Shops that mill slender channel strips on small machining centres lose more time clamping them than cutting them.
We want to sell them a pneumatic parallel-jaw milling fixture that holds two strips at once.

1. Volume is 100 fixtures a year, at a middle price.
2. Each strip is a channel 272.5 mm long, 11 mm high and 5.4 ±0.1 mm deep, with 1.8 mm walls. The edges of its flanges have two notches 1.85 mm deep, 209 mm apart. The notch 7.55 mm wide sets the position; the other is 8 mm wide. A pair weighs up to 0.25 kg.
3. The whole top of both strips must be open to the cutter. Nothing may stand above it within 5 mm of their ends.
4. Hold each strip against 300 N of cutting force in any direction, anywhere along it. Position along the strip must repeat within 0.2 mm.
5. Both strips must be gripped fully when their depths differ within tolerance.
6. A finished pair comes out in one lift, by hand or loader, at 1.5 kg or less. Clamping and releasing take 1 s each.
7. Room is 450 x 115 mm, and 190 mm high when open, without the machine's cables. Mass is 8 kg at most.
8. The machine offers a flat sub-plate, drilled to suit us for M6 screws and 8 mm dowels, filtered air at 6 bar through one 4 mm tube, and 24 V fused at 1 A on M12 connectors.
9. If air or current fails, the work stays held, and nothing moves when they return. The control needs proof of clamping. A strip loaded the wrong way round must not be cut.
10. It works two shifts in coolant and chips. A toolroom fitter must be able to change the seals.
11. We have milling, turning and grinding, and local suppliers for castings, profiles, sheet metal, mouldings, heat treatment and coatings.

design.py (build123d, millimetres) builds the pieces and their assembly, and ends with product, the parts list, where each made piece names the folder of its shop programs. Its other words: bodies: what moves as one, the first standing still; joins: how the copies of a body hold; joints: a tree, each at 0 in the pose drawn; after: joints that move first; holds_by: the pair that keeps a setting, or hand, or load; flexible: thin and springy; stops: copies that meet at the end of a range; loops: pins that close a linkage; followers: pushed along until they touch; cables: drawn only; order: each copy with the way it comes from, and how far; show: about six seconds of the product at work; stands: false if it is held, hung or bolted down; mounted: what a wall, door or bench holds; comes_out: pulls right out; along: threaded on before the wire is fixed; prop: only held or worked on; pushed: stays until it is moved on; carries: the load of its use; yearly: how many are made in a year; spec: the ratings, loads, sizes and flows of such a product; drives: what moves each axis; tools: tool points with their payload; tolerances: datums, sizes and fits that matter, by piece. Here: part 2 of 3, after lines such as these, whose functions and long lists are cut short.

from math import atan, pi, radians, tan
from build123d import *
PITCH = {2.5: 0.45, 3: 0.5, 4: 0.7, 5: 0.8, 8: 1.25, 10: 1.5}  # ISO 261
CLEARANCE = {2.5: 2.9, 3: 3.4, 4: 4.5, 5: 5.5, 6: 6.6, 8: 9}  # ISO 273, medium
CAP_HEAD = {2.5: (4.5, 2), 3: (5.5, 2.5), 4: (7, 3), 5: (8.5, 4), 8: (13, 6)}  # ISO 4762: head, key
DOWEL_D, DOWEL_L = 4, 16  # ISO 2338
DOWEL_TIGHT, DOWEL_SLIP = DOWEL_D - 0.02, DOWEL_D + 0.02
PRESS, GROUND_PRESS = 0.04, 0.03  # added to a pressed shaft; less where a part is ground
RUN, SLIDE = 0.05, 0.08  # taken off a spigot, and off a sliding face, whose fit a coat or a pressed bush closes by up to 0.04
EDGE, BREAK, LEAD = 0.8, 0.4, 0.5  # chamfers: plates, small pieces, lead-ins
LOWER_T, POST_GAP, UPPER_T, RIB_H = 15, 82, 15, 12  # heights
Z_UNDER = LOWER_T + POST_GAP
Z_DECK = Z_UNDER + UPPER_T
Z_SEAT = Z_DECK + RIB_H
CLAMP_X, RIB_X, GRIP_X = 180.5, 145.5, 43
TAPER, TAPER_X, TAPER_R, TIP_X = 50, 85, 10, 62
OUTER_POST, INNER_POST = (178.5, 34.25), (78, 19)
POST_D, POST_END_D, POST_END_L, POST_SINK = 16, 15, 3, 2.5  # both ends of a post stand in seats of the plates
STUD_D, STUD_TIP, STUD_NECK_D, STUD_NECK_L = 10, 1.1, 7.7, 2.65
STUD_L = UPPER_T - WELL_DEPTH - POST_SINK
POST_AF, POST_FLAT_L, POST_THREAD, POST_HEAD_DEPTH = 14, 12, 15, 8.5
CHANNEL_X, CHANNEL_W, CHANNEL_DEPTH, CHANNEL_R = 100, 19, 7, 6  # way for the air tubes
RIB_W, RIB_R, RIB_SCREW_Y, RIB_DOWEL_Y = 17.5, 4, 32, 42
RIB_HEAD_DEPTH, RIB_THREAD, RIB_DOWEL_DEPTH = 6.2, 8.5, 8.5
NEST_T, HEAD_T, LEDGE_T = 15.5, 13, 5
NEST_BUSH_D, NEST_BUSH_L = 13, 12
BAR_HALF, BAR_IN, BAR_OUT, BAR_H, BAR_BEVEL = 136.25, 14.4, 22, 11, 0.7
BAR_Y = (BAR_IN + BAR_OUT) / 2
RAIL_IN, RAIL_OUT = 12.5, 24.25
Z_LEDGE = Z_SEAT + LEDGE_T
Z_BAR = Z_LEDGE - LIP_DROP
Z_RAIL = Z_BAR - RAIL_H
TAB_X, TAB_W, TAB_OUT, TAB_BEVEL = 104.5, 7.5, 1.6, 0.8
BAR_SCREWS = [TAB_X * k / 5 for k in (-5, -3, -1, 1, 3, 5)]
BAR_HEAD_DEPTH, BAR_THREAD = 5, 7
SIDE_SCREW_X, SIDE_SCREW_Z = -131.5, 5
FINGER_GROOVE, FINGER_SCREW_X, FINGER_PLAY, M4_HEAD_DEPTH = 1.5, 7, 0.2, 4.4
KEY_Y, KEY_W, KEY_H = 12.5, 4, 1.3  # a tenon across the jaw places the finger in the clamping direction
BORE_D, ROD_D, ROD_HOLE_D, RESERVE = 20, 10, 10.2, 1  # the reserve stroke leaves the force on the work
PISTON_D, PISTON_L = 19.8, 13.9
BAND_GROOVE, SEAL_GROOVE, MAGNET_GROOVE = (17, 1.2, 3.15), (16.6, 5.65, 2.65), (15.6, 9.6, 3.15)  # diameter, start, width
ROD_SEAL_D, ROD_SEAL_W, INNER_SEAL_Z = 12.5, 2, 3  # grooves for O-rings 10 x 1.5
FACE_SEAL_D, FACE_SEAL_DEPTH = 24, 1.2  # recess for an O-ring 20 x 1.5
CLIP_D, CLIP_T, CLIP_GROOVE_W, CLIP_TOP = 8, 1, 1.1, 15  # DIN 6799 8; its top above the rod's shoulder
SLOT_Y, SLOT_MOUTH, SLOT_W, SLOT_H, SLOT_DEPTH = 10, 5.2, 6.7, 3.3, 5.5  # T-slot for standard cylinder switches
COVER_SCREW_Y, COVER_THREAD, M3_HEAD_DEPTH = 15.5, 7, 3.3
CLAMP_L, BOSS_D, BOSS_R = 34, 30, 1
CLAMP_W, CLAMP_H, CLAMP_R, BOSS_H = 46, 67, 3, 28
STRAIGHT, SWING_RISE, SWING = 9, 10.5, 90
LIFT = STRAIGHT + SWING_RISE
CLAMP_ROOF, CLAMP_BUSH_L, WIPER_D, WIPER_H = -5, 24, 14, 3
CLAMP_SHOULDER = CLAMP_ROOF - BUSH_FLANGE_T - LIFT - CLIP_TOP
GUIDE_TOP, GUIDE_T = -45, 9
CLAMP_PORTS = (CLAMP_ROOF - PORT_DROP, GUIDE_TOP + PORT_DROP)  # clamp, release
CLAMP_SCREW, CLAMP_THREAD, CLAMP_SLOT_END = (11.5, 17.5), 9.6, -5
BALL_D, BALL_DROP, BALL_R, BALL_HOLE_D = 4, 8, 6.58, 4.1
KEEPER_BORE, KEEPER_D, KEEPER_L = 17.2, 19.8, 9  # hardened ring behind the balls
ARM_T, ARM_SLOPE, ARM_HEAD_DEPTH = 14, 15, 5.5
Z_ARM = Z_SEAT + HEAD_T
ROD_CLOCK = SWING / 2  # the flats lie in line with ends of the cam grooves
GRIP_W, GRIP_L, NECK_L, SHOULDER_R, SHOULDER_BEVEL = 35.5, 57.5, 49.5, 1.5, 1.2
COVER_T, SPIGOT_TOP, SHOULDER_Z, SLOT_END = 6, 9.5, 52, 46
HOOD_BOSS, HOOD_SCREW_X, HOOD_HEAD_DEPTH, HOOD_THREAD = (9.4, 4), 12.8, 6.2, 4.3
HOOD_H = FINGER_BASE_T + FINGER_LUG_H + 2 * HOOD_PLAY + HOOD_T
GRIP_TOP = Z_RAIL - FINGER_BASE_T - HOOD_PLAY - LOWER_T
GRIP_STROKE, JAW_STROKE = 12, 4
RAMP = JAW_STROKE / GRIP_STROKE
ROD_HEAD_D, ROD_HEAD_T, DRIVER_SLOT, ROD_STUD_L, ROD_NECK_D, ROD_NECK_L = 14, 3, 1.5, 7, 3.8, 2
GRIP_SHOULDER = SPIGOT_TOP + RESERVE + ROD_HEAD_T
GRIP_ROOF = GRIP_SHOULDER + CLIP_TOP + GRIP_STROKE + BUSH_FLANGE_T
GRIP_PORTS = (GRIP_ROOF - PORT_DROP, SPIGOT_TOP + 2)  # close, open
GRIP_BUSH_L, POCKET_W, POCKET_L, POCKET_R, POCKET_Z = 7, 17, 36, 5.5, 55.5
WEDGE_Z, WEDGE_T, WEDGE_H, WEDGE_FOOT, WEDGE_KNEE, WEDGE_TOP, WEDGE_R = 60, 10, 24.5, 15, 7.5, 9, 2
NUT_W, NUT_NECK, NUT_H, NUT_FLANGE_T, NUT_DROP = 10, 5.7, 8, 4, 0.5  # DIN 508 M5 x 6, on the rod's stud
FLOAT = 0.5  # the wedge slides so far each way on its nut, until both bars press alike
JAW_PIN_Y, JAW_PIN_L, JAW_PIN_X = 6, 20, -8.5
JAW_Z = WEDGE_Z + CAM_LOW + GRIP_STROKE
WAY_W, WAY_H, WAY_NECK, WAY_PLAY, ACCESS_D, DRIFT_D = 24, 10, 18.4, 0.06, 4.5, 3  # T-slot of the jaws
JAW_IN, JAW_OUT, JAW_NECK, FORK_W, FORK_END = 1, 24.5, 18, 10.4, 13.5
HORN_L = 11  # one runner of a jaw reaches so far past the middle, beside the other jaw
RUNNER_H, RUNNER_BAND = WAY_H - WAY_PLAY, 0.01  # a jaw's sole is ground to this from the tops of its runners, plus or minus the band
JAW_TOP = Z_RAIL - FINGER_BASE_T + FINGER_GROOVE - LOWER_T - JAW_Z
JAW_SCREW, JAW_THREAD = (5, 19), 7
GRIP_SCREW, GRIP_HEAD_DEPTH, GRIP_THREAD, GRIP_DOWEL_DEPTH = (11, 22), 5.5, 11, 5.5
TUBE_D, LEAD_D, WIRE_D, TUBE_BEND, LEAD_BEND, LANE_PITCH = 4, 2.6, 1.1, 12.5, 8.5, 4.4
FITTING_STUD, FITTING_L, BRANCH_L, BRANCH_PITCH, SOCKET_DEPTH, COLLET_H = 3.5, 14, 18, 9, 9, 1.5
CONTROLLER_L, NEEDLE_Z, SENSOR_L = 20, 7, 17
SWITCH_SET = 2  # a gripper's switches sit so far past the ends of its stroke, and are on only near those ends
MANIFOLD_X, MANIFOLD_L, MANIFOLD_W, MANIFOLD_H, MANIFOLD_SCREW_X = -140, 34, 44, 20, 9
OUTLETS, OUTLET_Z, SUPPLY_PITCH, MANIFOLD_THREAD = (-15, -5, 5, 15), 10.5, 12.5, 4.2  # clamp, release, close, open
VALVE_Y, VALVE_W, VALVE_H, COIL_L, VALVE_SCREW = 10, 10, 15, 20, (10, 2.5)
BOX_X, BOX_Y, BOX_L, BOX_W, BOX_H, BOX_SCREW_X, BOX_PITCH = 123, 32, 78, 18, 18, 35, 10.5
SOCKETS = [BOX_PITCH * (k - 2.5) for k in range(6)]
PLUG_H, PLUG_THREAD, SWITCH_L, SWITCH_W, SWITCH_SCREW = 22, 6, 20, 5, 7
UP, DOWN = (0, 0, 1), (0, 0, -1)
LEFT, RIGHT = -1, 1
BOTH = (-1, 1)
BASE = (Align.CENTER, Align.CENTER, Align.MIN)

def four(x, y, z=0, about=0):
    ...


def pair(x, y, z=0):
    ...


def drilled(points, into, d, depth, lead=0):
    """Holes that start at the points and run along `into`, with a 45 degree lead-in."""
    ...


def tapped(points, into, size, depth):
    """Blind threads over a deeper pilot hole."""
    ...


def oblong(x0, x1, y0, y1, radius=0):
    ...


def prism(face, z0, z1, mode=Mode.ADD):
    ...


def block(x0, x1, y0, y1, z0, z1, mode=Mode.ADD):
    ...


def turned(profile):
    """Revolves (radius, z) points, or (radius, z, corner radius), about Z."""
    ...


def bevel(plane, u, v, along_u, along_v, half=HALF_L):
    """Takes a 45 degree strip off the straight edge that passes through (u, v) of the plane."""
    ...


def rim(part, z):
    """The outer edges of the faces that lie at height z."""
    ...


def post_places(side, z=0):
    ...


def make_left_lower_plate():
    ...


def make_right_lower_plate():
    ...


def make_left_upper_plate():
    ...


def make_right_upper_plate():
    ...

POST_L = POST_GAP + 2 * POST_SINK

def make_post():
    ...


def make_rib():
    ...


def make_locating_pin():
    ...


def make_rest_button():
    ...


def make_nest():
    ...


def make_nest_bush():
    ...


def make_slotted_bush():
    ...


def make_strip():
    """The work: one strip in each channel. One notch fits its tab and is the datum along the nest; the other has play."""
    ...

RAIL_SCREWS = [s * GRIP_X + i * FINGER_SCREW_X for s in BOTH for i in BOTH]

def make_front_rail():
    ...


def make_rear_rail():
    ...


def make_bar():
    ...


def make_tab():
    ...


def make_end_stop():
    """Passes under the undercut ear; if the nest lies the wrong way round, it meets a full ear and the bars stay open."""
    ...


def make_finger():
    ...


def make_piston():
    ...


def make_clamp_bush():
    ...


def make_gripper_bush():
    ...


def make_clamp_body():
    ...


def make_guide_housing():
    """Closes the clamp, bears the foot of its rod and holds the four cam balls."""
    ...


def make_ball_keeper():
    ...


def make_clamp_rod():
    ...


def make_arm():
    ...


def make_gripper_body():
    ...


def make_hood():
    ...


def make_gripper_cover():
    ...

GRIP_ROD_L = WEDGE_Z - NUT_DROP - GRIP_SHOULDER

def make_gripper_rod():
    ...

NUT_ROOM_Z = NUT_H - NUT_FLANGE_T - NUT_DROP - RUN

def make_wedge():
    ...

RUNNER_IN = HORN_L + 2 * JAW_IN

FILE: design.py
def make_jaw():
    half, high, neck = (WAY_W - WAY_PLAY) / 2, RUNNER_H / 2, JAW_NECK / 2
    with BuildPart() as jaw:
        block(-neck, neck, JAW_IN, JAW_OUT, -high, JAW_TOP)
        block(-neck, neck, KEY_Y - KEY_W / 2, KEY_Y + KEY_W / 2, JAW_TOP, JAW_TOP + KEY_H)
        chamfer(rim(jaw, JAW_TOP + KEY_H), BREAK)
        block(-half, -neck, RUNNER_IN, JAW_OUT, -high, high)
        block(neck, half, JAW_IN, JAW_OUT, -high, high)
        block(WAY_NECK / 2, half, -HORN_L, JAW_IN, -high, high)
        bevel(Plane.YZ, -HORN_L, high, BREAK, -BREAK)  # the two edges that bear when the jaw is loaded
        bevel(Plane.YZ, JAW_OUT, -high, -BREAK, BREAK)
        block(-FORK_W / 2, FORK_W / 2, 0, FORK_END, -high, JAW_TOP + KEY_H, Mode.SUBTRACT)
        drilled([(half, JAW_PIN_Y, 0)], (-1, 0, 0), DOWEL_TIGHT, WAY_W, BREAK)
        tapped([(i * JAW_SCREW[0], JAW_SCREW[1], JAW_TOP) for i in BOTH], DOWN, 4, JAW_THREAD)
    return jaw.part


# ---------------------------------------------------------------- bought parts
def hexagon(across_flats):
    with BuildSketch() as sketch:
        RegularPolygon(across_flats / 2, 6, major_radius=False)
    return sketch.sketch.face()


def make_cap_screw(d, length):
    head, key = CAP_HEAD[d]
    with BuildPart() as screw:
        turned([(0, -length), (0.38 * d, -length), (d / 2, 0.12 * d - length), (d / 2, 0), (head / 2, 0), (head / 2, 0.9 * d), (head / 2 - 0.1 * d, d), (0, d)])
        prism(hexagon(key), 0.45 * d, d, Mode.SUBTRACT)
    return screw.part


def make_dowel(length):
    with BuildPart() as dowel:
        Cylinder(DOWEL_D / 2, length, align=BASE)
        chamfer(dowel.edges().filter_by(GeomType.CIRCLE), BREAK)
    return dowel.part


def make_ball():
    with BuildPart() as ball:
        Sphere(BALL_D / 2)
    return ball.part


def make_o_ring(middle_d, cord):
    with BuildPart() as ring:
        Torus(middle_d / 2, cord / 2)
    return ring.part


def make_split_ring(bore, outside, width):
    with BuildPart() as ring:
        turned([(bore / 2, -width / 2), (outside / 2, -width / 2), (outside / 2, width / 2), (bore / 2, width / 2)])
        block(-0.5, 0.5, 0, outside, -width, width, Mode.SUBTRACT)
    return ring.part


def make_wiper():
    with BuildPart() as wiper:
        r = WIPER_D / 2 + 0.1  # its rubber jacket is oversize
        turned([(5.4, 0), (r - 0.3, 0), (r, 0.5), (r, WIPER_H), (6.2, WIPER_H), (6.2, 1), (5.2, WIPER_H), (4.85, WIPER_H - 0.4)])
    return wiper.part


def make_clip():
    with BuildPart() as clip:
        turned([(CLIP_D / 2, 0), (8, 0), (8, CLIP_T), (CLIP_D / 2, CLIP_T)])
        block(0, 8, -3.4, 3.4, 0, CLIP_T, Mode.SUBTRACT)
    return clip.part


def make_wedge_nut():
    half, neck = NUT_W / 2, NUT_NECK / 2
    with BuildPart() as nut:
        block(-half, half, -half, half, NUT_H - NUT_FLANGE_T, NUT_H)
        chamfer(nut.edges().filter_by(Axis.X).group_by(Axis.Z)[-1], 1)
        block(-half, half, -neck, neck, 0, NUT_H - NUT_FLANGE_T)
        drilled([(0, 0, 0)], UP, 5, NUT_H)
    return nut.part


def m5_stud(collar=None):
    """The sealing collar, a hexagon unless another is given, and the stud of an M5 air fitting, which points to -Z."""
    prism(collar or hexagon(8), 0, 3)
    turned([(0, -FITTING_STUD), (2.1, -FITTING_STUD), (2.5, BREAK - FITTING_STUD), (2.5, 0), (0, 0)])


def push_in(x, top):
    """A socket for 4 mm tube with its release collar."""
    with Locations((x, 0, top - 12)):
        Cylinder(4, 9.5, align=BASE)
        Cylinder(2.8, 12, align=BASE)
    with Locations((x, 0, top - 1.2)):
        Cylinder(3.8, 1.2, align=BASE)
    drilled([(x, 0, top)], DOWN, TUBE_D + 0.1, SOCKET_DEPTH)


def make_fitting():
    with BuildPart() as fitting:
        m5_stud(Face(Wire.make_circle(4)))
        push_in(0, FITTING_L)
        prism(hexagon(2.5), -FITTING_STUD, FITTING_L, Mode.SUBTRACT)  # a key turns it from inside
    return fitting.part


def make_speed_controller():
    """Its body swivels on the stud; the needle's screw looks along -Y."""
    with BuildPart() as controller:
        m5_stud()
        turned([(0, 3), (4.5, 3), (4.5, 11), (0, 11)])
        push_in(0, CONTROLLER_L)
        with Locations(Plane((0, 0, NEEDLE_Z), z_dir=(0, -1, 0))):
            Cylinder(2.8, 7.5, align=BASE)
            Cylinder(1.8, 10, align=BASE)
        block(-2, 2, -10, -9, NEEDLE_Z - 0.3, NEEDLE_Z + 0.3, Mode.SUBTRACT)
        drilled([(0, 0, -FITTING_STUD)], UP, 2.5, CONTROLLER_L)
    return controller.part


def make_branch():
    half = BRANCH_PITCH / 2
    with BuildPart() as branch:
        turned([(0, -SOCKET_DEPTH), (TUBE_D / 2 - BREAK, -SOCKET_DEPTH), (TUBE_D / 2, BREAK - SOCKET_DEPTH), (TUBE_D / 2, 3), (0, 3)])
        prism(oblong(-half - 4.2, half + 4.2, -4.2, 4.2, 4), 3, 9)
        for s in BOTH:
            push_in(s * half, BRANCH_L)
        drilled([(0, 0, -SOCKET_DEPTH)], UP, 2.5, SOCKET_DEPTH + 7)
        drilled([(-half, 0, 6)], (1, 0, 0), 2.4, BRANCH_PITCH)
        drilled([(s * half, 0, 4.5) for s in BOTH], UP, 2.5, 6)
    return branch.part


def make_silencer():
    with BuildPart() as silencer:
        m5_stud()
        turned([(0, 3), (3.8, 3), (3, 12), (0, 12)])
        drilled([(0, 0, -FITTING_STUD)], UP, 2.5, 12)
    return silencer.part


def make_port_plug():
    with BuildPart() as plug:
        m5_stud()
    return plug.part


def make_pressure_switch():
    with BuildPart() as switch:
        m5_stud()
        turned([(0, 3), (4.8, 3), (4.8, SENSOR_L - 4), (2.4, SENSOR_L), (0, SENSOR_L)])
        drilled([(0, 0, -FITTING_STUD)], UP, 2.5, FITTING_STUD + 2)
        drilled([(0, 0, SENSOR_L)], DOWN, LEAD_D + 0.1, 3)
    return switch.part


OUTLET_PORTS = [(MANIFOLD_L / 2, y, OUTLET_Z) for y in OUTLETS]
SUPPLY_PORTS = [(k * SUPPLY_PITCH, -MANIFOLD_W / 2, OUTLET_Z) for k in (-1, 0, 1)]  # exhaust, supply, gauge port of the clamp line
VALVE_THREADS = [(i * VALVE_SCREW[0], j * VALVE_Y + i * VALVE_SCREW[1], MANIFOLD_H) for j in BOTH for i in BOTH]


def make_manifold():
    with BuildPart() as manifold:
        block(-MANIFOLD_L / 2, MANIFOLD_L / 2, -MANIFOLD_W / 2, MANIFOLD_W / 2, 0, MANIFOLD_H)
        chamfer(manifold.edges().filter_by(Axis.Z), LEAD)
        drilled(OUTLET_PORTS, (-1, 0, 0), TUBE_D + 0.1, SOCKET_DEPTH)
        with Locations(*[Plane(p, z_dir=(1, 0, 0)) for p in OUTLET_PORTS]):  # collets of the push-in outlets
            Cylinder(3.8, COLLET_H, align=BASE)
            Cylinder((TUBE_D - PRESS) / 2, COLLET_H, align=BASE, mode=Mode.SUBTRACT)
        with Locations(*[(i * MANIFOLD_SCREW_X, 3.5 - MANIFOLD_W / 2, MANIFOLD_H) for i in BOTH]):  # buttons that let out the air behind the pilot checks
            Cylinder(2.2, 4, align=BASE)
        drilled(SUPPLY_PORTS, (0, 1, 0), 5, MANIFOLD_THREAD)
        drilled(VALVE_THREADS, DOWN, 2.5, 6.5)
        drilled([(i * MANIFOLD_SCREW_X, 0, 0) for i in BOTH], UP, CLEARANCE[4], MANIFOLD_H)
    return manifold.part


COIL_LEAD = (MANIFOLD_L / 2 + COIL_L - 6, 0, VALVE_H + 3)


def make_valve():
    half, end = VALVE_W / 2, MANIFOLD_L / 2
    with BuildPart() as valve:
        block(-end, end, -half, half, 0, VALVE_H)
        block(end, end + COIL_L, -half + 0.2, half - 0.2, 1, VALVE_H - 0.5)  # both coils
        with Locations((COIL_LEAD[0], 0, VALVE_H - 1)):  # grommet of their wires
            Cylinder(2.5, 4, align=BASE)
        with Locations(*pair(end + 4, 2.3, VALVE_H - 1)):  # manual overrides
            Cylinder(1.8, 1.5, align=BASE)
        drilled([COIL_LEAD], DOWN, LEAD_D + 0.1, 3)
        drilled([(i * VALVE_SCREW[0], i * VALVE_SCREW[1], 0) for i in BOTH], UP, CLEARANCE[2.5], VALVE_H)
    return valve.part


def make_junction_box():
    with BuildPart() as box:
        prism(oblong(-BOX_L / 2, BOX_L / 2, -BOX_W / 2, BOX_W / 2, 3), 0, BOX_H)
        chamfer(rim(box, BOX_H), EDGE)
        drilled([(x, 0, BOX_H) for x in SOCKETS], DOWN, 8, PLUG_THREAD + 2)  # M8 sockets, IEC 61076-2-104
        drilled([(i * BOX_SCREW_X, 0, 0) for i in BOTH], UP, CLEARANCE[4], BOX_H)
        with Locations(Plane((0, BOX_W / 2, BOX_H / 2), UP, (0, 1, 0))):  # M12 A-coded plug to the machine, IEC 61076-2-101
            Cylinder(6, 9, align=BASE)
            Cylinder(4.3, 9, align=BASE, mode=Mode.SUBTRACT)
            for radius, count in ((3, 9), (1.1, 3)):
                with PolarLocations(radius, count):
                    Cylinder(0.3, 6, align=BASE)
    return box.part


def make_plug():
    with BuildPart() as plug:
        turned([(0, -PLUG_THREAD), (4, -PLUG_THREAD), (4, 0), (4.8, 0), (4.8, 6), (4.2, 6), (4.2, 15), (2.4, PLUG_H), (0, PLUG_H)])
        drilled([(0, 0, PLUG_H)], DOWN, LEAD_D + 0.1, 6)
    return plug.part


def make_socket_cap():
    with BuildPart() as cap:
        turned([(0, -PLUG_THREAD), (4, -PLUG_THREAD), (4, 0), (4.8, 0), (4.8, 3), (4, 4), (0, 4)])
        block(-5, 5, -0.6, 0.6, 2.5, 4, Mode.SUBTRACT)
    return cap.part


SWITCH_LEAD = 2.7


def make_switch():
    """Z points out of the slot from its floor; the lead leaves along +X."""
    half = SWITCH_L / 2
    with BuildPart() as switch:
        block(-half, half, -SWITCH_W / 2, SWITCH_W / 2, 0, SLOT_DEPTH - 0.3)
        with Locations((-SWITCH_SCREW, 0, SLOT_H)):  # its own cam, which a quarter turn of a key wedges between the slot's lips
            Cylinder((SLOT_MOUTH + PRESS) / 2, SLOT_DEPTH - SLOT_H, align=BASE)
        prism(Pos(-SWITCH_SCREW, 0) * hexagon(1.5), SLOT_H, SLOT_DEPTH, Mode.SUBTRACT)
        drilled([(half, 0, SWITCH_LEAD)], (-1, 0, 0), LEAD_D + 0.1, 3)
    return switch.part


# ---------------------------------------------------------------- places (index 1 is left or front, 2 is right or rear)
CLAMPS = [Pos(s * CLAMP_X, 0, Z_UNDER) * Rot(0, 0, 90 - 90 * s) for s in BOTH]
GRIPPERS = [Pos(s * GRIP_X, 0, LOWER_T) for s in BOTH]
BARS = [Rot(0, 0, 90 - 90 * s) for s in BOTH]
JAWS = [Pos(s * GRIP_X, 0, 0) * bar for bar in BARS for s in BOTH]
PISTONS = [c * Pos(0, 0, CLAMP_SHOULDER) for c in CLAMPS] + [g * Pos(0, 0, GRIP_SHOULDER) for g in GRIPPERS]
MOUTHS = [c * Pos(0, 0, -CLAMP_H) for c in CLAMPS] + [g * Pos(0, 0, COVER_T) for g in GRIPPERS]
ROOFS = [c * Pos(0, 0, CLAMP_ROOF) for c in CLAMPS] + [g * Pos(0, 0, GRIP_ROOF) for g in GRIPPERS]
MANIFOLD = Pos(MANIFOLD_X, 0, LOWER_T)
VALVES = [MANIFOLD * Pos(0, s * VALVE_Y, MANIFOLD_H) for s in BOTH]
BOXES = [Pos(s * BOX_X, BOX_Y, LOWER_T) for s in BOTH]
FLIP, TO_LEFT, TO_RIGHT, TO_FRONT, TO_REAR = Rot(180, 0, 0), Rot(0, -90, 0), Rot(0, 90, 0), Rot(90, 0, 0), Rot(-90, 0, 0)
PORTS = [*(c * Pos(-CLAMP_L / 2, 0, z) * TO_LEFT * Rot(0, 0, 90 - 90 * s) for s, c in zip(BOTH, CLAMPS) for z in CLAMP_PORTS),
         *(g * Pos(-GRIP_W / 2, 0, z) * TO_LEFT for g in GRIPPERS for z in GRIP_PORTS)]
EXHAUST, SUPPLY, GAUGE = (MANIFOLD * Pos(p) * TO_FRONT for p in SUPPLY_PORTS)
SPARE_PORTS = [g * Pos(GRIP_W / 2, 0, GRIP_PORTS[0]) * TO_RIGHT for g in GRIPPERS]
SENSORS = [GAUGE, SPARE_PORTS[1]]
MAGNET_Z = MAGNET_GROOVE[1] + MAGNET_GROOVE[2] / 2


def switch_place(face_x, y, z, out, lead):
    """A switch that senses at height z in the face at face_x, which looks along out; its lead goes up or down."""
    return Location(Plane((face_x - out * SLOT_DEPTH, y, z + lead * SWITCH_L / 4), (0, 0, lead), (out, 0, 0)))


SWITCHES = [place for s in BOTH for place in (  # on each base: clamped, released, bars closed
    switch_place(s * (CLAMP_X - CLAMP_L / 2), SLOT_Y, Z_UNDER + CLAMP_SHOULDER + MAGNET_Z, -s, 1),
    switch_place(s * (CLAMP_X - CLAMP_L / 2), -SLOT_Y, Z_UNDER + CLAMP_SHOULDER + MAGNET_Z + LIFT, -s, -1),
    switch_place(s * (GRIP_X + GRIP_W / 2), SLOT_Y, LOWER_T + GRIP_SHOULDER + MAGNET_Z - SWITCH_SET, s, 1))]
SWITCHES.append(switch_place(GRIP_X + GRIP_W / 2, -SLOT_Y, LOWER_T + GRIP_SHOULDER + MAGNET_Z + GRIP_STROKE + SWITCH_SET, RIGHT, -1))  # bars open
USED = [(0, 0), (0, 1), (0, 5), (1, 5), (1, 4), (1, 0), (1, 2), (0, 2), (1, 1), (0, 3), (0, 4)]  # box and socket of each plug: cylinder switches, pressure switches, valves
PLUGS = [BOXES[b] * Pos(SOCKETS[k], 0, BOX_H) for b, k in USED]
CAPS = [BOXES[b] * Pos(SOCKETS[k], 0, BOX_H) for b in (0, 1) for k in range(6) if (b, k) not in USED]


def in_groove(groove):
    return Pos(0, 0, groove[1] + groove[2] / 2)


if __name__ == "__main__":
    post, rib, pin, button = make_post(), make_rib(), make_locating_pin(), make_rest_button()
    strip, bar, tab, finger, piston = make_strip(), make_bar(), make_tab(), make_finger(), make_piston()
    clamp_body, guide, clamp_rod, clamp_bush, arm = make_clamp_body(), make_guide_housing(), make_clamp_rod(), make_clamp_bush(), make_arm()
    gripper_body, cover, gripper_rod, gripper_bush = make_gripper_body(), make_gripper_cover(), make_gripper_rod(), make_gripper_bush()
    wedge, jaw, ball, clip, wiper = make_wedge(), make_jaw(), make_ball(), make_clip(), make_wiper()
    rod_seal, piston_seal = make_o_ring((ROD_D + ROD_SEAL_D) / 2, 1.5), make_o_ring((BORE_D + SEAL_GROOVE[0]) / 2, 2)
    face_seal, band, magnet = make_o_ring(21.5, 1.5), make_split_ring(BAND_GROOVE[0], BORE_D - RUN, 3), make_split_ring(MAGNET_GROOVE[0], 19.6, 3)
    dowel, jaw_pin, keeper = make_dowel(DOWEL_L), make_dowel(JAW_PIN_L), make_ball_keeper()
    hood, nut = make_hood(), make_wedge_nut()
    controller, branch, sensor, valve = make_speed_controller(), make_branch(), make_pressure_switch(), make_valve()
    box, plug, cap, switch = make_junction_box(), make_plug(), make_socket_cap(), make_switch()
    m = {size: make_cap_screw(*size) for size in ((2.5, 16), (2.5, 20), (3, 8), (3, 12), (4, 8), (4, 12), (4, 16), (4, 30), (4, 80), (5, 10), (5, 12), (5, 16), (5, 25), (8, 16))}
    guide_bottom, z_bush = -CLAMP_H - GUIDE_T, Z_SEAT + (HEAD_T - NEST_BUSH_L) / 2
    assembly = Compound(children=[
        Pos() * make_left_lower_plate(),  # Left lower plate-1
        Pos() * make_right_lower_plate(),  # Right lower plate-1
        Pos(0, 0, Z_UNDER) * make_left_upper_plate(),  # Left upper plate-1
        Pos(0, 0, Z_UNDER) * make_right_upper_plate(),  # Right upper plate-1
        *[Pos(p) * post for s in BOTH for p in post_places(s, LOWER_T - POST_SINK)],  # Post
        *[Pos(p) * FLIP * m[8, 16] for s in BOTH for p in post_places(s, POST_HEAD_DEPTH)],  # Post screw
        *[Pos(s * RIB_X, 0, Z_DECK) * rib for s in BOTH],  # Rib
        *[Pos(p) * FLIP * m[5, 16] for s in BOTH for p in pair(s * RIB_X, RIB_SCREW_Y, Z_UNDER + RIB_HEAD_DEPTH)],  # Rib screw
        *[Pos(p) * dowel for s in BOTH for p in pair(s * RIB_X, RIB_DOWEL_Y, Z_DECK - DOWEL_L / 2)],  # Rib dowel
        *[Pos(s * RIB_X, 0, Z_DECK) * pin for s in BOTH],  # Locating pin
        *[Pos(s * INNER_POST[0], 0, Z_DECK) * button for s in BOTH],  # Rest button
        Pos(0, 0, Z_SEAT) * make_nest(),  # Nest-1
        Pos(-RIB_X, 0, z_bush) * make_nest_bush(),  # Nest bush-1
        Pos(RIB_X, 0, z_bush) * make_slotted_bush(),  # Slotted bush-1
        *[b * Pos(0, 0, Z_LEDGE) * strip for b in BARS],  # Strip
        BARS[0] * Pos(0, 0, Z_RAIL) * make_front_rail(),  # Front rail-1
        BARS[1] * Pos(0, 0, Z_RAIL) * make_rear_rail(),  # Rear rail-1
        *[b * Pos(0, 0, Z_BAR) * bar for b in BARS],  # Bar
        *[b * Pos(s * TAB_X, 0, Z_BAR) * tab for b in BARS for s in BOTH],  # Tab
        *[b * Pos(x, BAR_Y, Z_RAIL + BAR_HEAD_DEPTH) * FLIP * m[4, 16] for b in BARS for x in BAR_SCREWS],  # Bar screw
        *[b * Pos(x, RAIL_OUT - M4_HEAD_DEPTH, Z_RAIL + SIDE_SCREW_Z) * TO_REAR * m[4, 12] for b in BARS for x in RAIL_SCREWS],  # Rail screw
        Pos(SIDE_SCREW_X, 0, Z_RAIL) * BARS[0] * make_end_stop(),  # End stop-1
        Pos(SIDE_SCREW_X, -RAIL_OUT, Z_RAIL + SIDE_SCREW_Z) * TO_FRONT * m[5, 10],  # Side screw-1
        *[j * Pos(0, 0, Z_RAIL) * finger for j in JAWS],  # Finger
        *[j * Pos(i * JAW_SCREW[0], JAW_SCREW[1], Z_RAIL - M4_HEAD_DEPTH) * m[4, 8] for j in JAWS for i in BOTH],  # Finger screw
        *[j * Pos(0, 0, LOWER_T + JAW_Z) * jaw for j in JAWS],  # Jaw
        *[j * Pos(JAW_PIN_X, JAW_PIN_Y, LOWER_T + JAW_Z) * TO_RIGHT * jaw_pin for j in JAWS],  # Jaw pin
        *[g * gripper_body for g in GRIPPERS],  # Gripper body
        *[g * Pos(0, 0, GRIP_TOP) * hood for g in GRIPPERS],  # Hood
        *[g * Pos(i * HOOD_SCREW_X, 0, GRIP_TOP + HOOD_H - HOOD_HEAD_DEPTH) * m[2.5, 16] for g in GRIPPERS for i in BOTH],  # Hood screw
        *[g * cover for g in GRIPPERS],  # Gripper cover
        *[g * Pos(p) * FLIP * m[3, 8] for g in GRIPPERS for p in pair(0, COVER_SCREW_Y, M3_HEAD_DEPTH)],  # Cover screw
        *[g * Pos(p) * FLIP * m[5, 25] for g in GRIPPERS for p in four(*GRIP_SCREW, GRIP_HEAD_DEPTH - LOWER_T)],  # Gripper screw
        *[g * Pos(p) * dowel for g in GRIPPERS for p in pair(0, GRIP_SCREW[1], (COVER_T - DOWEL_L) / 2)],  # Gripper dowel
        *[g * Pos(0, 0, WEDGE_Z) * wedge for g in GRIPPERS],  # Wedge
        *[g * Pos(0, 0, WEDGE_Z - NUT_DROP) * nut for g in GRIPPERS],  # Wedge nut
        *[p * gripper_rod for p in PISTONS[2:]],  # Gripper rod
        *[r * gripper_bush for r in ROOFS[2:]],  # Gripper bush
        *[c * clamp_body for c in CLAMPS],  # Clamp body
        *[c * guide for c in CLAMPS],  # Guide housing
        *[c * Pos(p) * FLIP * m[3, 12] for c in CLAMPS for p in pair(0, COVER_SCREW_Y, guide_bottom + M3_HEAD_DEPTH)],  # Guide screw
        *[c * Pos(p) * FLIP * m[4, 80] for c in CLAMPS for p in four(*CLAMP_SCREW, guide_bottom + M4_HEAD_DEPTH)],  # Clamp screw
        *[p * Rot(0, 0, ROD_CLOCK) * clamp_rod for p in PISTONS[:2]],  # Clamp rod
        *[p * Rot(0, 0, 90 * k) * Pos(BALL_R, 0, -BALL_DROP) * ball for p in PISTONS[:2] for k in range(4)],  # Cam ball
        *[c * Pos(0, 0, GUIDE_TOP - KEEPER_L) * keeper for c in CLAMPS],  # Ball keeper
        *[r * clamp_bush for r in ROOFS[:2]],  # Clamp bush
        *[p * Pos(0, 0, z - WIPER_H) * wiper for units, z in ((CLAMPS, BOSS_H), (GRIPPERS, POCKET_Z)) for p in units],  # Wiper
        *[c * Pos(0, 0, Z_ARM - Z_UNDER) * arm for c in CLAMPS],  # Arm
        *[c * Pos(0, 0, Z_ARM - Z_UNDER + ARM_T - ARM_HEAD_DEPTH) * m[5, 12] for c in CLAMPS],  # Arm screw
        *[p * piston for p in PISTONS],  # Piston
        *[p * in_groove(SEAL_GROOVE) * piston_seal for p in PISTONS],  # Piston seal
        *[p * in_groove(BAND_GROOVE) * band for p in PISTONS],  # Wear band
        *[p * in_groove(MAGNET_GROOVE) * magnet for p in PISTONS],  # Magnet ring
        *[p * Pos(0, 0, INNER_SEAL_Z + ROD_SEAL_W / 2) * rod_seal for p in PISTONS],  # Inner seal
        *[p * Pos(0, 0, CLIP_TOP - CLIP_T) * clip for p in PISTONS],  # Piston clip
        *[r * Pos(0, 0, length + ROD_SEAL_W / 2) * rod_seal for r, length in zip(ROOFS, 2 * [CLAMP_BUSH_L] + 2 * [GRIP_BUSH_L])],  # Rod seal
        *[mouth * Pos(0, 0, FACE_SEAL_DEPTH / 2) * face_seal for mouth in MOUTHS],  # Cover seal
        *[p * controller for p in PORTS],  # Speed controller
        *[p * sensor for p in SENSORS],  # Pressure switch
        SPARE_PORTS[0] * make_port_plug(),  # Port plug-1
        SUPPLY * make_fitting(),  # Air fitting-1
        EXHAUST * make_silencer(),  # Silencer-1
        MANIFOLD * make_manifold(),  # Valve manifold-1
        *[v * valve for v in VALVES],  # Solenoid valve
        *[MANIFOLD * Pos(p) * Pos(0, 0, VALVE_H) * m[2.5, 20] for p in VALVE_THREADS],  # Valve screw
        *[MANIFOLD * Pos(p) * TO_RIGHT * branch for p in OUTLET_PORTS],  # Y branch
        *[MANIFOLD * Pos(i * MANIFOLD_SCREW_X, 0, MANIFOLD_H) * m[4, 30] for i in BOTH],  # Manifold screw
        *[b * box for b in BOXES],  # Junction box
        *[b * Pos(i * BOX_SCREW_X, 0, BOX_H) * m[4, 30] for b in BOXES for i in BOTH],  # Box screw
        *[p * plug for p in PLUGS],  # Plug
        *[p * cap for p in CAPS],  # Socket cap
        *[s * switch for s in SWITCHES],  # Cylinder switch
    ])


# ---------------------------------------------------------------- product
def copies(name, *numbers):
    return [f"{name}-{n}" for n in numbers]


def run(name, index, count):
    """The index-th run (from 1) of count copies."""
    return copies(name, *range(count * (index - 1) + 1, count * index + 1))


def made(name, material, finish, **more):
    return {name: {"folder": name.lower().replace(" ", "_"), "material": material, "finish": finish, **more}}

def thread(male, d, start, way, length, pitch=None):
    return {"male": male, "d": d, "pitch": pitch or PITCH[d], "from": list(start), "to": list(Vector(start) + Vector(way) * length)}


def put(names, way=None, travel=30, **more):
    names = [names] if isinstance(names, str) else names
    return {"put": names, **({"from": list(way), "travel": travel} if way else {}), **more}


def piston_group(n):
    return {"group": f"piston {n}", "steps": [put(f"Piston-{n}"), put(f"Inner seal-{n}", DOWN), put(f"Piston seal-{n}", UP), put(f"Wear band-{n}", DOWN), put(f"Magnet ring-{n}", UP)]}


def clamp_steps(n):
    s = BOTH[n - 1]
    balls = [put(name, way, 12) for name, way in zip(run("Cam ball", n, 4), ((s, 0, 0), (0, s, 0), (-s, 0, 0), (0, -s, 0)))]
    return [
        piston_group(n),
        {"group": f"clamp core {n}", "steps": [
            put(f"Guide housing-{n}"), put(f"Cover seal-{n}", UP), put(f"Clamp rod-{n}", UP, 35), *balls, put(f"Ball keeper-{n}", UP, 105),
            put(f"@piston {n}", UP, 90), put(f"Piston clip-{n}", (-s, 0, 0), 20)]},
        {"group": f"clamp {n}", "steps": [
            put(f"Clamp body-{n}"), put(f"Rod seal-{n}", DOWN, 90), put(f"Clamp bush-{n}", DOWN, 90),
            put(f"@clamp core {n}", DOWN, 110), put(run("Guide screw", n, 2), DOWN), put(f"Wiper-{n}", UP),
            put(run("Cylinder switch", n, 3)[:2], (-s, 0, 0), 7), put(run("Speed controller", n, 2), (-s, 0, 0))]}]


GRIPPER_SWITCHES = {1: copies("Cylinder switch", 3), 2: copies("Cylinder switch", 6, 7)}


def gripper_steps(n):
    s, k = BOTH[n - 1], n + 2
    return [
        piston_group(k),
        {"group": f"gripper core {n}", "steps": [put(f"Gripper rod-{n}"), put(f"@piston {k}", UP, 50), put(f"Piston clip-{k}", (-1, 0, 0), 20)]},
        {"group": f"wedge {n}", "steps": [put(f"Wedge-{n}"), put(f"Wedge nut-{n}", (1, 0, 0))]},
        {"group": f"gripper {n}", "steps": [
            put(f"Gripper body-{n}"), put(f"Rod seal-{k}", DOWN, 55), put(f"Gripper bush-{n}", DOWN, 55), put(f"Wiper-{k}", UP, 40), put(f"@wedge {n}", UP, 35),
            put(f"@gripper core {n}", DOWN, 65), put(f"Jaw-{n}", (0, -1, 0), 40), put(f"Jaw-{k}", (0, 1, 0), 40),
            put(f"Jaw pin-{n}", (-1, 0, 0)), put(f"Jaw pin-{k}", (1, 0, 0)),
            put(copies("Finger", n, k), UP), put(run("Finger screw", n, 2) + run("Finger screw", k, 2), UP), put(f"Hood-{n}", UP), put(run("Hood screw", n, 2), UP),
            put(f"Cover seal-{k}", DOWN), put(f"Gripper cover-{n}", DOWN), put(run("Cover screw", n, 2), DOWN),
            put(GRIPPER_SWITCHES[n], (s, 0, 0), 7), put(run("Speed controller", k, 2), (-1, 0, 0)), put(("Port plug-1", "Pressure switch-2")[n - 1], (1, 0, 0))]}]


def base_steps(n):
    side = ("Left", "Right")[n - 1]
    valves = [put("@valves", UP), put(copies("Manifold screw", 1, 2), UP, 40)] if n == 1 else []
    plugs = [f"Plug-{k + 1}" for k, (b, _) in enumerate(USED) if b == n - 1] + ["Socket cap-1"] * (n == 2)
    return [
        *clamp_steps(n), *gripper_steps(n),
        {"group": f"deck {n}", "steps": [
            put(f"{side} upper plate-1"), put(run("Rib dowel", n, 2) + [f"Rest button-{n}"], UP), put(f"Rib-{n}", UP), put(run("Rib screw", n, 2), DOWN),
            put(f"Locating pin-{n}", UP), put(f"@clamp {n}", DOWN, 50), put(run("Clamp screw", n, 4), DOWN, 90), put(run("Post", n, 4), DOWN)]},
        {"group": f"base {n}", "steps": [
            put(f"{side} lower plate-1"), put(run("Gripper dowel", n, 2), UP), put(f"@gripper {n}", UP), put(run("Gripper screw", n, 4), DOWN, 35),
            *valves, put(f"Junction box-{n}", UP), put(run("Box screw", n, 2), UP, 40), put(plugs, UP),
            put(f"@deck {n}", UP, 115), put(run("Post screw", n, 4), DOWN)]}]


def bar_steps(n):
    s, side = BOTH[n - 1], ("Front", "Rear")[n - 1]
    stop = [put("End stop-1", (0, 1, 0)), put("Side screw-1", (0, -1, 0))] if n == 1 else []
    return [
        {"group": f"bar {n}", "steps": [put(f"{side} rail-1"), put(run("Tab", n, 2), UP), put(f"Bar-{n}", UP), put(run("Bar screw", n, 6), DOWN), *stop]},
        put(f"@bar {n}", (0, s, 0), 45), put(run("Rail screw", n, 4), (0, s, 0))]


def piston_parts(n):
    return [f"{name}-{n}" for name in ("Piston", "Piston seal", "Wear band", "Magnet ring", "Inner seal")]


def bar_parts(n):
    counts = {"Bar": 1, "Tab": 2, "Bar screw": 6, "Rail screw": 4, "Finger": 2, "Finger screw": 4, "Jaw": 2, "Jaw pin": 2}
    return [copy for name, count in counts.items() for copy in run(name, n, count)]


X, Y, Z = Vector(1, 0, 0), Vector(0, 1, 0), Vector(0, 0, 1)


class Route:
    """A tube or lead, laid from straights and circular bends."""

    def __init__(self, start, way):
        self.points = [(Vector(start), Vector(way))]

    def bend(self, x, y=None, z=None):
        """One arc, or a straight, that leaves as the line runs and ends at the point."""
        (here, way), there = self.points[-1], Vector(x) if y is None else Vector(x, y, z)
        chord = (there - here).normalized()
        out = chord * 2 * way.dot(chord) - way
        if way.dot(chord) < 0.92:  # a long arc gets a point in its middle
            half = (way + chord).normalized()
            self.points.append((here + half * (there - here).length / 2 / half.dot(chord), chord))
        self.points.append((there, out))
        return self

    def straight(self, length):
        here, way = self.points[-1]
        return self.bend(here + way * length)

    def turn(self, toward, radius=LEAD_BEND):
        here, way = self.points[-1]
        return self.bend(here + (way + toward) * radius)

    def shift(self, there):
        """An S-bend to the point, where the line runs as before."""
        return self.bend((self.points[-1][0] + Vector(there)) / 2).bend(there)

    def cable(self, d, finish):
        return {"d": d, "finish": finish, "through": [["frame", [round(v, 2) for v in p], [round(v, 3) for v in way]] for p, way in self.points]}

    def wires(self, *colours):
        """The same way, laid as a bundle of single wires."""
        for k, colour in enumerate(colours):
            start, before = self.points[0]
            aside = Plane(start, z_dir=before).x_dir.rotate(Axis((0, 0, 0), before), 360 * k / len(colours)) * WIRE_D * 0.6
            wire = Route(start + aside, before)
            for point, way in self.points[1:]:
                aside, before = aside - (before + way) * aside.dot(way) / (1 + before.dot(way)), way
                wire.points.append((point + aside, way))
            yield wire.cable(WIRE_D, f"{colour} plastic")


def air_tubes():
    """From each Y branch one tube goes to the left base, and one through the channel to the right base."""
    mouth = [(port * Pos(0, 0, CONTROLLER_L)).position for port in PORTS]
    x, z, lane_z, grip = MANIFOLD_X + MANIFOLD_L / 2 + BRANCH_L, LOWER_T + OUTLET_Z, LOWER_T - CHANNEL_DEPTH + 3, SOCKET_DEPTH - 1
    clamp, release, close, spread = [Route((x - grip, y, z + BRANCH_PITCH / 2), X).straight(grip) for y in OUTLETS]
    near = [clamp.bend(x, OUTLETS[0], 58).shift(mouth[0]), release.bend(x, -3, 56).straight(14).shift(mouth[1]), close.shift(mouth[4]), spread.shift(mouth[5])]
    far = []
    for k, (y, rise_x, end) in enumerate(zip(OUTLETS, (TIP_X + 2, TIP_X + 2, -25, -19), (2, 3, 6, 7))):
        lane = LANE_PITCH * (k - 1.5)
        tube = Route((x - grip, y, z - BRANCH_PITCH / 2), X).straight(grip).shift((x + 21, lane, LOWER_T + 3)).shift((-TIP_X, lane, lane_z)).bend(rise_x, lane, lane_z)
        if end == 6:
            tube.turn(Z, TUBE_BEND).shift(mouth[end] - (X + Z) * TUBE_BEND - X * 5).turn(X, TUBE_BEND).straight(5)
        else:
            tube.shift(mouth[end])
        far.append(tube)
    return [tube.straight(grip).cable(TUBE_D, finish) for tube, finish in zip(near + far, 4 * ["#2a6fd6 plastic", "black plastic"])]


def leads():
    """From each switch and each valve to its plug."""
    tops = [(plug * Pos(0, 0, PLUG_H)).position for plug in PLUGS]
    ends = [Plane(place * Pos(SWITCH_L / 2 - 2, 0, SWITCH_LEAD)) for place in SWITCHES]
    lines = [Route(end.origin, end.x_dir).straight(2).turn(end.z_dir) for end in ends]
    lines += [Route(end.origin, end.z_dir).straight(2) for end in (Plane(place * Pos(0, 0, SENSOR_L - 2)) for place in SENSORS)]
    low, post_x = tops[0].Z + LEAD_BEND, INNER_POST[0]
    beside = lambda top, z: (top.X, top.Y - LEAD_BEND, z)
    for s, k in zip(BOTH, (0, 3)):
        lines[k].turn(Y).straight(BOX_Y - SLOT_Y - 2 * LEAD_BEND).turn(-Z).shift(tops[k])
        lines[k + 1].turn(Z).turn(Y).shift(beside(tops[k + 1], low)).turn(-Z)
        lines[k + 2].shift((s * post_x, 8, low)).bend(tops[k + 2].X - s * 12, 8, low).turn(Y, 12).shift(beside(tops[k + 2], low)).turn(-Z)
    lines[6].shift((post_x, -8, 28)).turn(Z, 12).straight(32).turn(X).straight(4).turn(Y).shift(beside(tops[6], 78)).turn(-Z).bend(tops[6])
    lines[7].turn(Z).straight(20).turn(Y).shift(beside(tops[7], low)).turn(-Z)
    lines[8].shift((tops[8].X - 11, 3, 67)).turn(Y, 11).bend(beside(tops[8], 67)).turn(-Z).bend(tops[8])
    coils = [Route((place * Pos(COIL_LEAD)).position - Z * 2, Z).straight(4).bend(top) for place, top in zip(VALVES, tops[9:])]
    for line in lines + coils:
        line.straight(5)
    return [*(line.cable(LEAD_D, "dark grey rubber") for line in lines[:len(SWITCHES)]),
            *(wire for line in lines[len(SWITCHES):] for wire in line.wires("brown", "blue", "black")),  # 24 V, 0 V, signal
            *(wire for line in coils for wire in line.wires("red", "white", "black"))]  # the two coils, and their common 0 V


AL6061, AL7075 = "aluminium 6061-T6", "aluminium 7075-T6"
CRMO, CASE, O1 = "alloy steel 42CrMo4", "case-hardening steel 16MnCr5", "tool steel O1"
TAN, WHITE, ORANGE, PINK, CYAN = (f"{colour} anodised aluminium" for colour in ("#d9ce91", "#f7f7f7", "#e19c52", "#fdc5d0", "#44e9e4"))
AIR_BAR = 6
PULL = round(AIR_BAR / 10 * pi / 4 * (BORE_D ** 2 - ROD_D ** 2))  # 141 N on the rod side of a piston
RATED_PULL = round(0.85 * PULL)  # after the seals' friction
FRICTION = 0.1  # greased
JAW_LEVER = (Z_BAR + BAR_H / 2 - LOWER_T - JAW_Z) / (JAW_OUT + HORN_L)
JAW_FORCE = round(RATED_PULL / 2 / tan(atan(RAMP) + atan(FRICTION)) / (1 + 2 * FRICTION * JAW_LEVER))  # 109 N at the bar from each jaw
# A small cutter's force, any way. The ledge takes it downward, the tongue upward, one tab along the nest and the waist inward;
# outward, two jaws bear 680 N before they drive their wedges back. None of it is left to the friction on the work.
CUT_FORCE = 300
SPEED = 50  # mm/s; each cylinder is set by its own two speed controllers
NEST_BUSHES = ["Nest bush-1", "Slotted bush-1"]
SIDES, FACES = ("left", "right"), ("front", "rear")
AIR_STUD = [thread(True, 5, (0, 0, 0), DOWN, FITTING_STUD)]
M8_PLUG = [thread(True, 8, (0, 0, 0), DOWN, PLUG_THREAD, 1)]
SCREWS = {"Post screw": "M8x16", "Rib screw": "M5x16", "Bar screw": "M4x16", "Rail screw": "M4x12", "Finger screw": "M4x8", "Cover screw": "M3x8",
          "Gripper screw": "M5x25", "Guide screw": "M3x12", "Clamp screw": "M4x80", "Hood screw": "M2.5x16", "Valve screw": "M2.5x20", "Manifold screw": "M4x30", "Box screw": "M4x30"}

product = {
    "name": "Twin-base parallel-jaw milling fixture",
    "yearly": 100,
    "pieces": {
        **made("Left lower plate", AL6061, TAN), **made("Right lower plate", AL6061, TAN),
        **made("Left upper plate", AL6061, WHITE, threads=[thread(False, STUD_D, p, UP, STUD_L) for p in post_places(LEFT, POST_SINK)]),
        **made("Right upper plate", AL6061, WHITE, threads=[thread(False, STUD_D, p, UP, STUD_L) for p in post_places(RIGHT, POST_SINK)]),
        **made("Post", AL7075, CYAN, threads=[thread(True, STUD_D, (0, 0, POST_L + STUD_NECK_L), UP, STUD_L - STUD_NECK_L)]),
        **made("Rib", CRMO, "#f7f7f7 nickel"), **made("Locating pin", O1, "#ffb010 zinc steel"), **made("Rest button", CRMO, "blackened steel"),
        **made("Nest", CRMO, "#f3e9fb nickel"), **made("Nest bush", O1, "#f7f7f7 nickel"), **made("Slotted bush", O1, "#f7f7f7 nickel"),
        "Strip": {"bought": "the customer's workpiece, a channel strip 272.5 x 5.4 x 11", "material": AL6061, "finish": WHITE, "prop": True},
        **made("Front rail", AL7075, PINK), **made("Rear rail", AL7075, WHITE), **made("Bar", CRMO, "#f7f7f7 nickel"),
        **made("Tab", AL7075, PINK), **made("End stop", CRMO, "blackened steel"), **made("Finger", AL7075, ORANGE),
        **made("Gripper body", AL6061, ORANGE), **made("Gripper cover", AL6061, ORANGE), **made("Jaw", CRMO, "blackened steel"),
        **made("Hood", AL6061, ORANGE), **made("Wedge", CASE, "steel"),
        "Wedge nut": {"bought": "T-slot nut DIN 508 M5 x 6", "material": "steel C45", "finish": "blackened steel", "grams": 4, "threads": [thread(False, 5, (0, 0, 0), UP, NUT_H)]},
        **made("Gripper rod", "stainless steel 303", "stainless steel", threads=[thread(True, 5, (0, 0, GRIP_ROD_L + ROD_NECK_L), UP, ROD_STUD_L - ROD_NECK_L)]),
        **made("Gripper bush", "phosphor bronze", "bronze"), **made("Clamp bush", "phosphor bronze", "bronze"), **made("Piston", AL6061, "aluminium"),
        **made("Clamp body", AL6061, ORANGE), **made("Guide housing", AL7075, ORANGE), **made("Clamp rod", CASE, "chrome"),
        **made("Ball keeper", O1, "steel"), **made("Arm", "steel C45", "#f2e426 zinc steel"),
        **{name: {"bought": f"ISO4762 {size}"} for name, size in SCREWS.items()},
        "Side screw": {"bought": "ISO4762 M5x10", "finish": "blackened steel"},
        "Arm screw": {"bought": "ISO4762 M5x12", "finish": "#e4c52a zinc steel"},
        "Rib dowel": {"bought": "ISO2338 4x16"}, "Gripper dowel": {"bought": "ISO2338 4x16"},
        "Jaw pin": {"bought": "hardened dowel pin ISO 8734 4 m6 x 20", "material": "bearing steel 100Cr6", "finish": "steel", "grams": 2},
        "Cam ball": {"bought": "BALL 4"}, "Piston clip": {"bought": "DIN6799 8"},
        **{name: {"bought": f"ORING {size}", "material": "rubber NBR"} for name, size in (("Piston seal", "16x2"), ("Inner seal", "10x1.5"), ("Rod seal", "10x1.5"), ("Cover seal", "20x1.5"))},
        "Wiper": {"bought": "steel-cored sealing ring G 10 x 14 x 3, lip outward", "material": "rubber NBR", "finish": "black rubber", "grams": 0.5},
        "Wear band": {"bought": "split piston guide ring 20 x 17 x 3", "material": "PTFE", "finish": "white plastic", "flexible": True, "grams": 0.6},
        "Magnet ring": {"bought": "rubber-bonded NdFeB magnet ring for a 20 mm piston, axially magnetised, Br 0.5 T", "material": "rubber NBR", "finish": "dark grey rubber", "grams": 1.6},
        "Air fitting": {"bought": "push-in air fitting M5 with inner hexagon, for 4 mm tube, 10 bar", "material": "brass", "finish": "nickel", "grams": 3, "threads": AIR_STUD},
        "Speed controller": {"bought": "one-way flow control fitting, meter-out, M5 for 4 mm tube, 10 bar", "material": "brass", "finish": "nickel", "grams": 7, "threads": AIR_STUD},
        "Y branch": {"bought": "plug-in Y fitting, 4 mm stem, for two 4 mm tubes, 10 bar", "material": "PBT-GF30", "finish": "light grey plastic", "grams": 3},
        "Silencer": {"bought": "sintered silencer M5", "material": "brass", "finish": "brass", "grams": 2, "threads": AIR_STUD},
        "Port plug": {"bought": "blanking plug M5 with sealing ring", "material": "brass", "finish": "nickel", "grams": 2, "threads": AIR_STUD},
        "Pressure switch": {"bought": "pressure switch M5, on at 5.8 bar, off at 5.6 bar, each within 0.1 bar, PNP 24 V 10 mA, IP67", "material": "PBT-GF30", "finish": "black plastic", "grams": 6, "threads": AIR_STUD},
        "Valve manifold": {"bought": "two-station sub-base for 10 mm air valves, 4 mm push-in outlets with collet clamps, double pilot checks and release buttons", "material": AL6061, "finish": "aluminium", "grams": 60,
                           "threads": [*[thread(False, 5, p, (0, 1, 0), MANIFOLD_THREAD) for p in SUPPLY_PORTS], *[thread(False, 2.5, p, DOWN, 6.5) for p in VALVE_THREADS]]},
        "Solenoid valve": {"bought": "5/3 solenoid air valve, centre exhausted, two coils 24 V 0.4 W, 7 bar, IP65", "material": "PBT-GF30", "finish": "light grey plastic", "grams": 50},
        "Junction box": {"bought": "potted junction box 24 V 1.5 A, six 4-pole M8 sockets, M12 12-pin plug, IP67", "material": "PBT-GF30", "finish": "dark grey plastic", "grams": 45,
                         "threads": [thread(False, 8, (x, 0, BOX_H), DOWN, PLUG_THREAD + 2, 1) for x in SOCKETS]},
        "Plug": {"bought": "moulded M8 4-pin plug, keyed, 30 V 3 A", "material": "PA6", "finish": "black plastic", "grams": 4, "threads": M8_PLUG},
        "Socket cap": {"bought": "M8 blanking cap", "material": "PA6", "finish": "black plastic", "grams": 0.6, "threads": M8_PLUG},
        "Cylinder switch": {"bought": "drop-in magnetic cylinder sensor for T-slot, with cam clamp, PNP 24 V 10 mA, IP67", "material": "PA6", "finish": "black plastic", "grams": 2},
    },
    "bodies": {
        "frame": [],
        **{f"{side} clamp piston": piston_parts(n) for n, side in enumerate(SIDES, 1)},
        **{f"{side} arm": [f"{name}-{n}" for name in ("Clamp rod", "Piston clip", "Arm", "Arm screw")] for n, side in enumerate(SIDES, 1)},
        **{f"{side} gripper piston": [f"Gripper rod-{n}", f"Wedge nut-{n}", f"Piston clip-{n + 2}", *piston_parts(n + 2)] for n, side in enumerate(SIDES, 1)},
        **{f"{side} wedge": [f"Wedge-{n}"] for n, side in enumerate(SIDES, 1)},
        "front bar": ["Front rail-1", "End stop-1", "Side screw-1", *bar_parts(1)],
        "rear bar": ["Rear rail-1", *bar_parts(2)],
        "nest": ["Nest-1", *NEST_BUSHES, *copies("Strip", 1, 2)],  # the strips stand between waist and fences, and are changed by hand
    },
    # Both bases are first built bare (plates, posts, ribs and buttons) and screwed to one flat plate, and the nest's four seats are ground in one pass, flat within 0.01.
    # Their pieces are then marked as a set and go back where they were; the ribs are plated in between, and the pins pressed in afterwards.
    # All screws, the posts' studs and the gripper rods are set with medium threadlocker; the rods at 0.6 N m. An arm is held while its screw is tightened.
    # The rail screws are tightened last, with the bars shut on a gauge strip in the middle of each channel: that places the tabs. Wedges and jaws are greased.
    # O-rings go on greased; a thin fitting sleeve covers a clamp rod's flats while a ring passes them.
    "joins": [
        *[[f"{a}-{n}", f"{b}-{n}", "press"] for n in (1, 2) for a, b in (("Locating pin", "Rib"), ("Clamp bush", "Clamp body"), ("Gripper bush", "Gripper body"), ("Wiper", "Clamp body"),
                                                                         ("Ball keeper", "Guide housing"))],
        *[[copy, f"{side} upper plate-1", "press"] for n, side in ((1, "Left"), (2, "Right")) for copy in run("Rib dowel", n, 2) + [f"Rest button-{n}"]],
        *[[copy, f"{side} lower plate-1", "press"] for n, side in ((1, "Left"), (2, "Right")) for copy in run("Gripper dowel", n, 2)],
        *[[f"Jaw pin-{n}", f"Jaw-{n}", "press"] for n in (1, 2, 3, 4)],
        *[[bush, "Nest-1", "press"] for bush in NEST_BUSHES],  # a gauge holds the slot along the nest while it is pressed in
        *[[f"Wiper-{n + 2}", f"Gripper body-{n}", "press"] for n in (1, 2)],
        *[[copy, f"Clamp body-{n}", "clamp"] for n in (1, 2) for copy in run("Cylinder switch", n, 3)[:2]],
        *[[copy, f"Gripper body-{n}", "clamp"] for n in (1, 2) for copy in GRIPPER_SWITCHES[n]],
        *[["Valve manifold-1", copy, "clamp"] for copy in run("Y branch", 1, 4)],  # by the collets
        *[[f"Strip-{n}", "Nest-1", "rests"] for n in (1, 2)],
    ],
    "joints": [
        *[{"name": f"{side} lift", "type": "slide", "on": "frame", "moves": f"{side} clamp piston", "at": [s * CLAMP_X, 0, Z_UNDER + CLAMP_SHOULDER], "axis": UP, "range": [0, LIFT]}
          for s, side in zip(BOTH, SIDES)],
        *[{"name": f"{side} swing", "type": "hinge", "on": f"{side} clamp piston", "moves": f"{side} arm", "at": [s * CLAMP_X, 0, Z_UNDER + CLAMP_SHOULDER + PISTON_L / 2], "axis": UP, "range": [0, SWING]}
          for s, side in zip(BOTH, SIDES)],
        *[{"name": f"{side} gripper", "type": "slide", "on": "frame", "moves": f"{side} gripper piston", "at": [s * GRIP_X, 0, LOWER_T + GRIP_ROOF], "axis": UP, "range": [0, GRIP_STROKE]}
          for s, side in zip(BOTH, SIDES)],
        *[{"name": f"{side} float", "type": "slide", "on": f"{side} gripper piston", "moves": f"{side} wedge", "at": [s * GRIP_X, 0, LOWER_T + WEDGE_Z + NUT_ROOM_Z], "axis": [0, 1, 0],
           "range": [-FLOAT, FLOAT], "holds_by": "load", "after": {f"{side} gripper": GRIP_STROKE / 2}} for s, side in zip(BOTH, SIDES)],
        *[{"name": f"{face} jaws", "type": "slide", "on": "frame", "moves": f"{face} bar", "at": [0, s * BAR_Y, LOWER_T + JAW_Z], "axis": [0, s, 0], "range": [0, JAW_STROKE]}
          for s, face in zip(BOTH, FACES)],
        {"name": "unload", "type": "slide", "on": "frame", "moves": "nest", "at": [0, 0, Z_SEAT], "axis": UP, "range": [0, 50], "comes_out": True, "holds_by": "hand",
         "after": {"left swing": SWING, "right swing": SWING, "left gripper": GRIP_STROKE}},
    ],
    "loops": [{"between": [f"{side} wedge", f"{face} bar"], "type": "slot", "at": [s * GRIP_X, t * JAW_PIN_Y, LOWER_T + JAW_Z], "axis": [1, 0, 0], "along": [0, t * RAMP, -1]}
              for s, side in zip(BOTH, SIDES) for t, face in zip(BOTH, FACES)],
    "followers": [{"joint": f"{side} swing", "between": [f"Clamp rod-{n}", f"Cam ball-{4 * n}"], "pushed": True} for n, side in enumerate(SIDES, 1)],
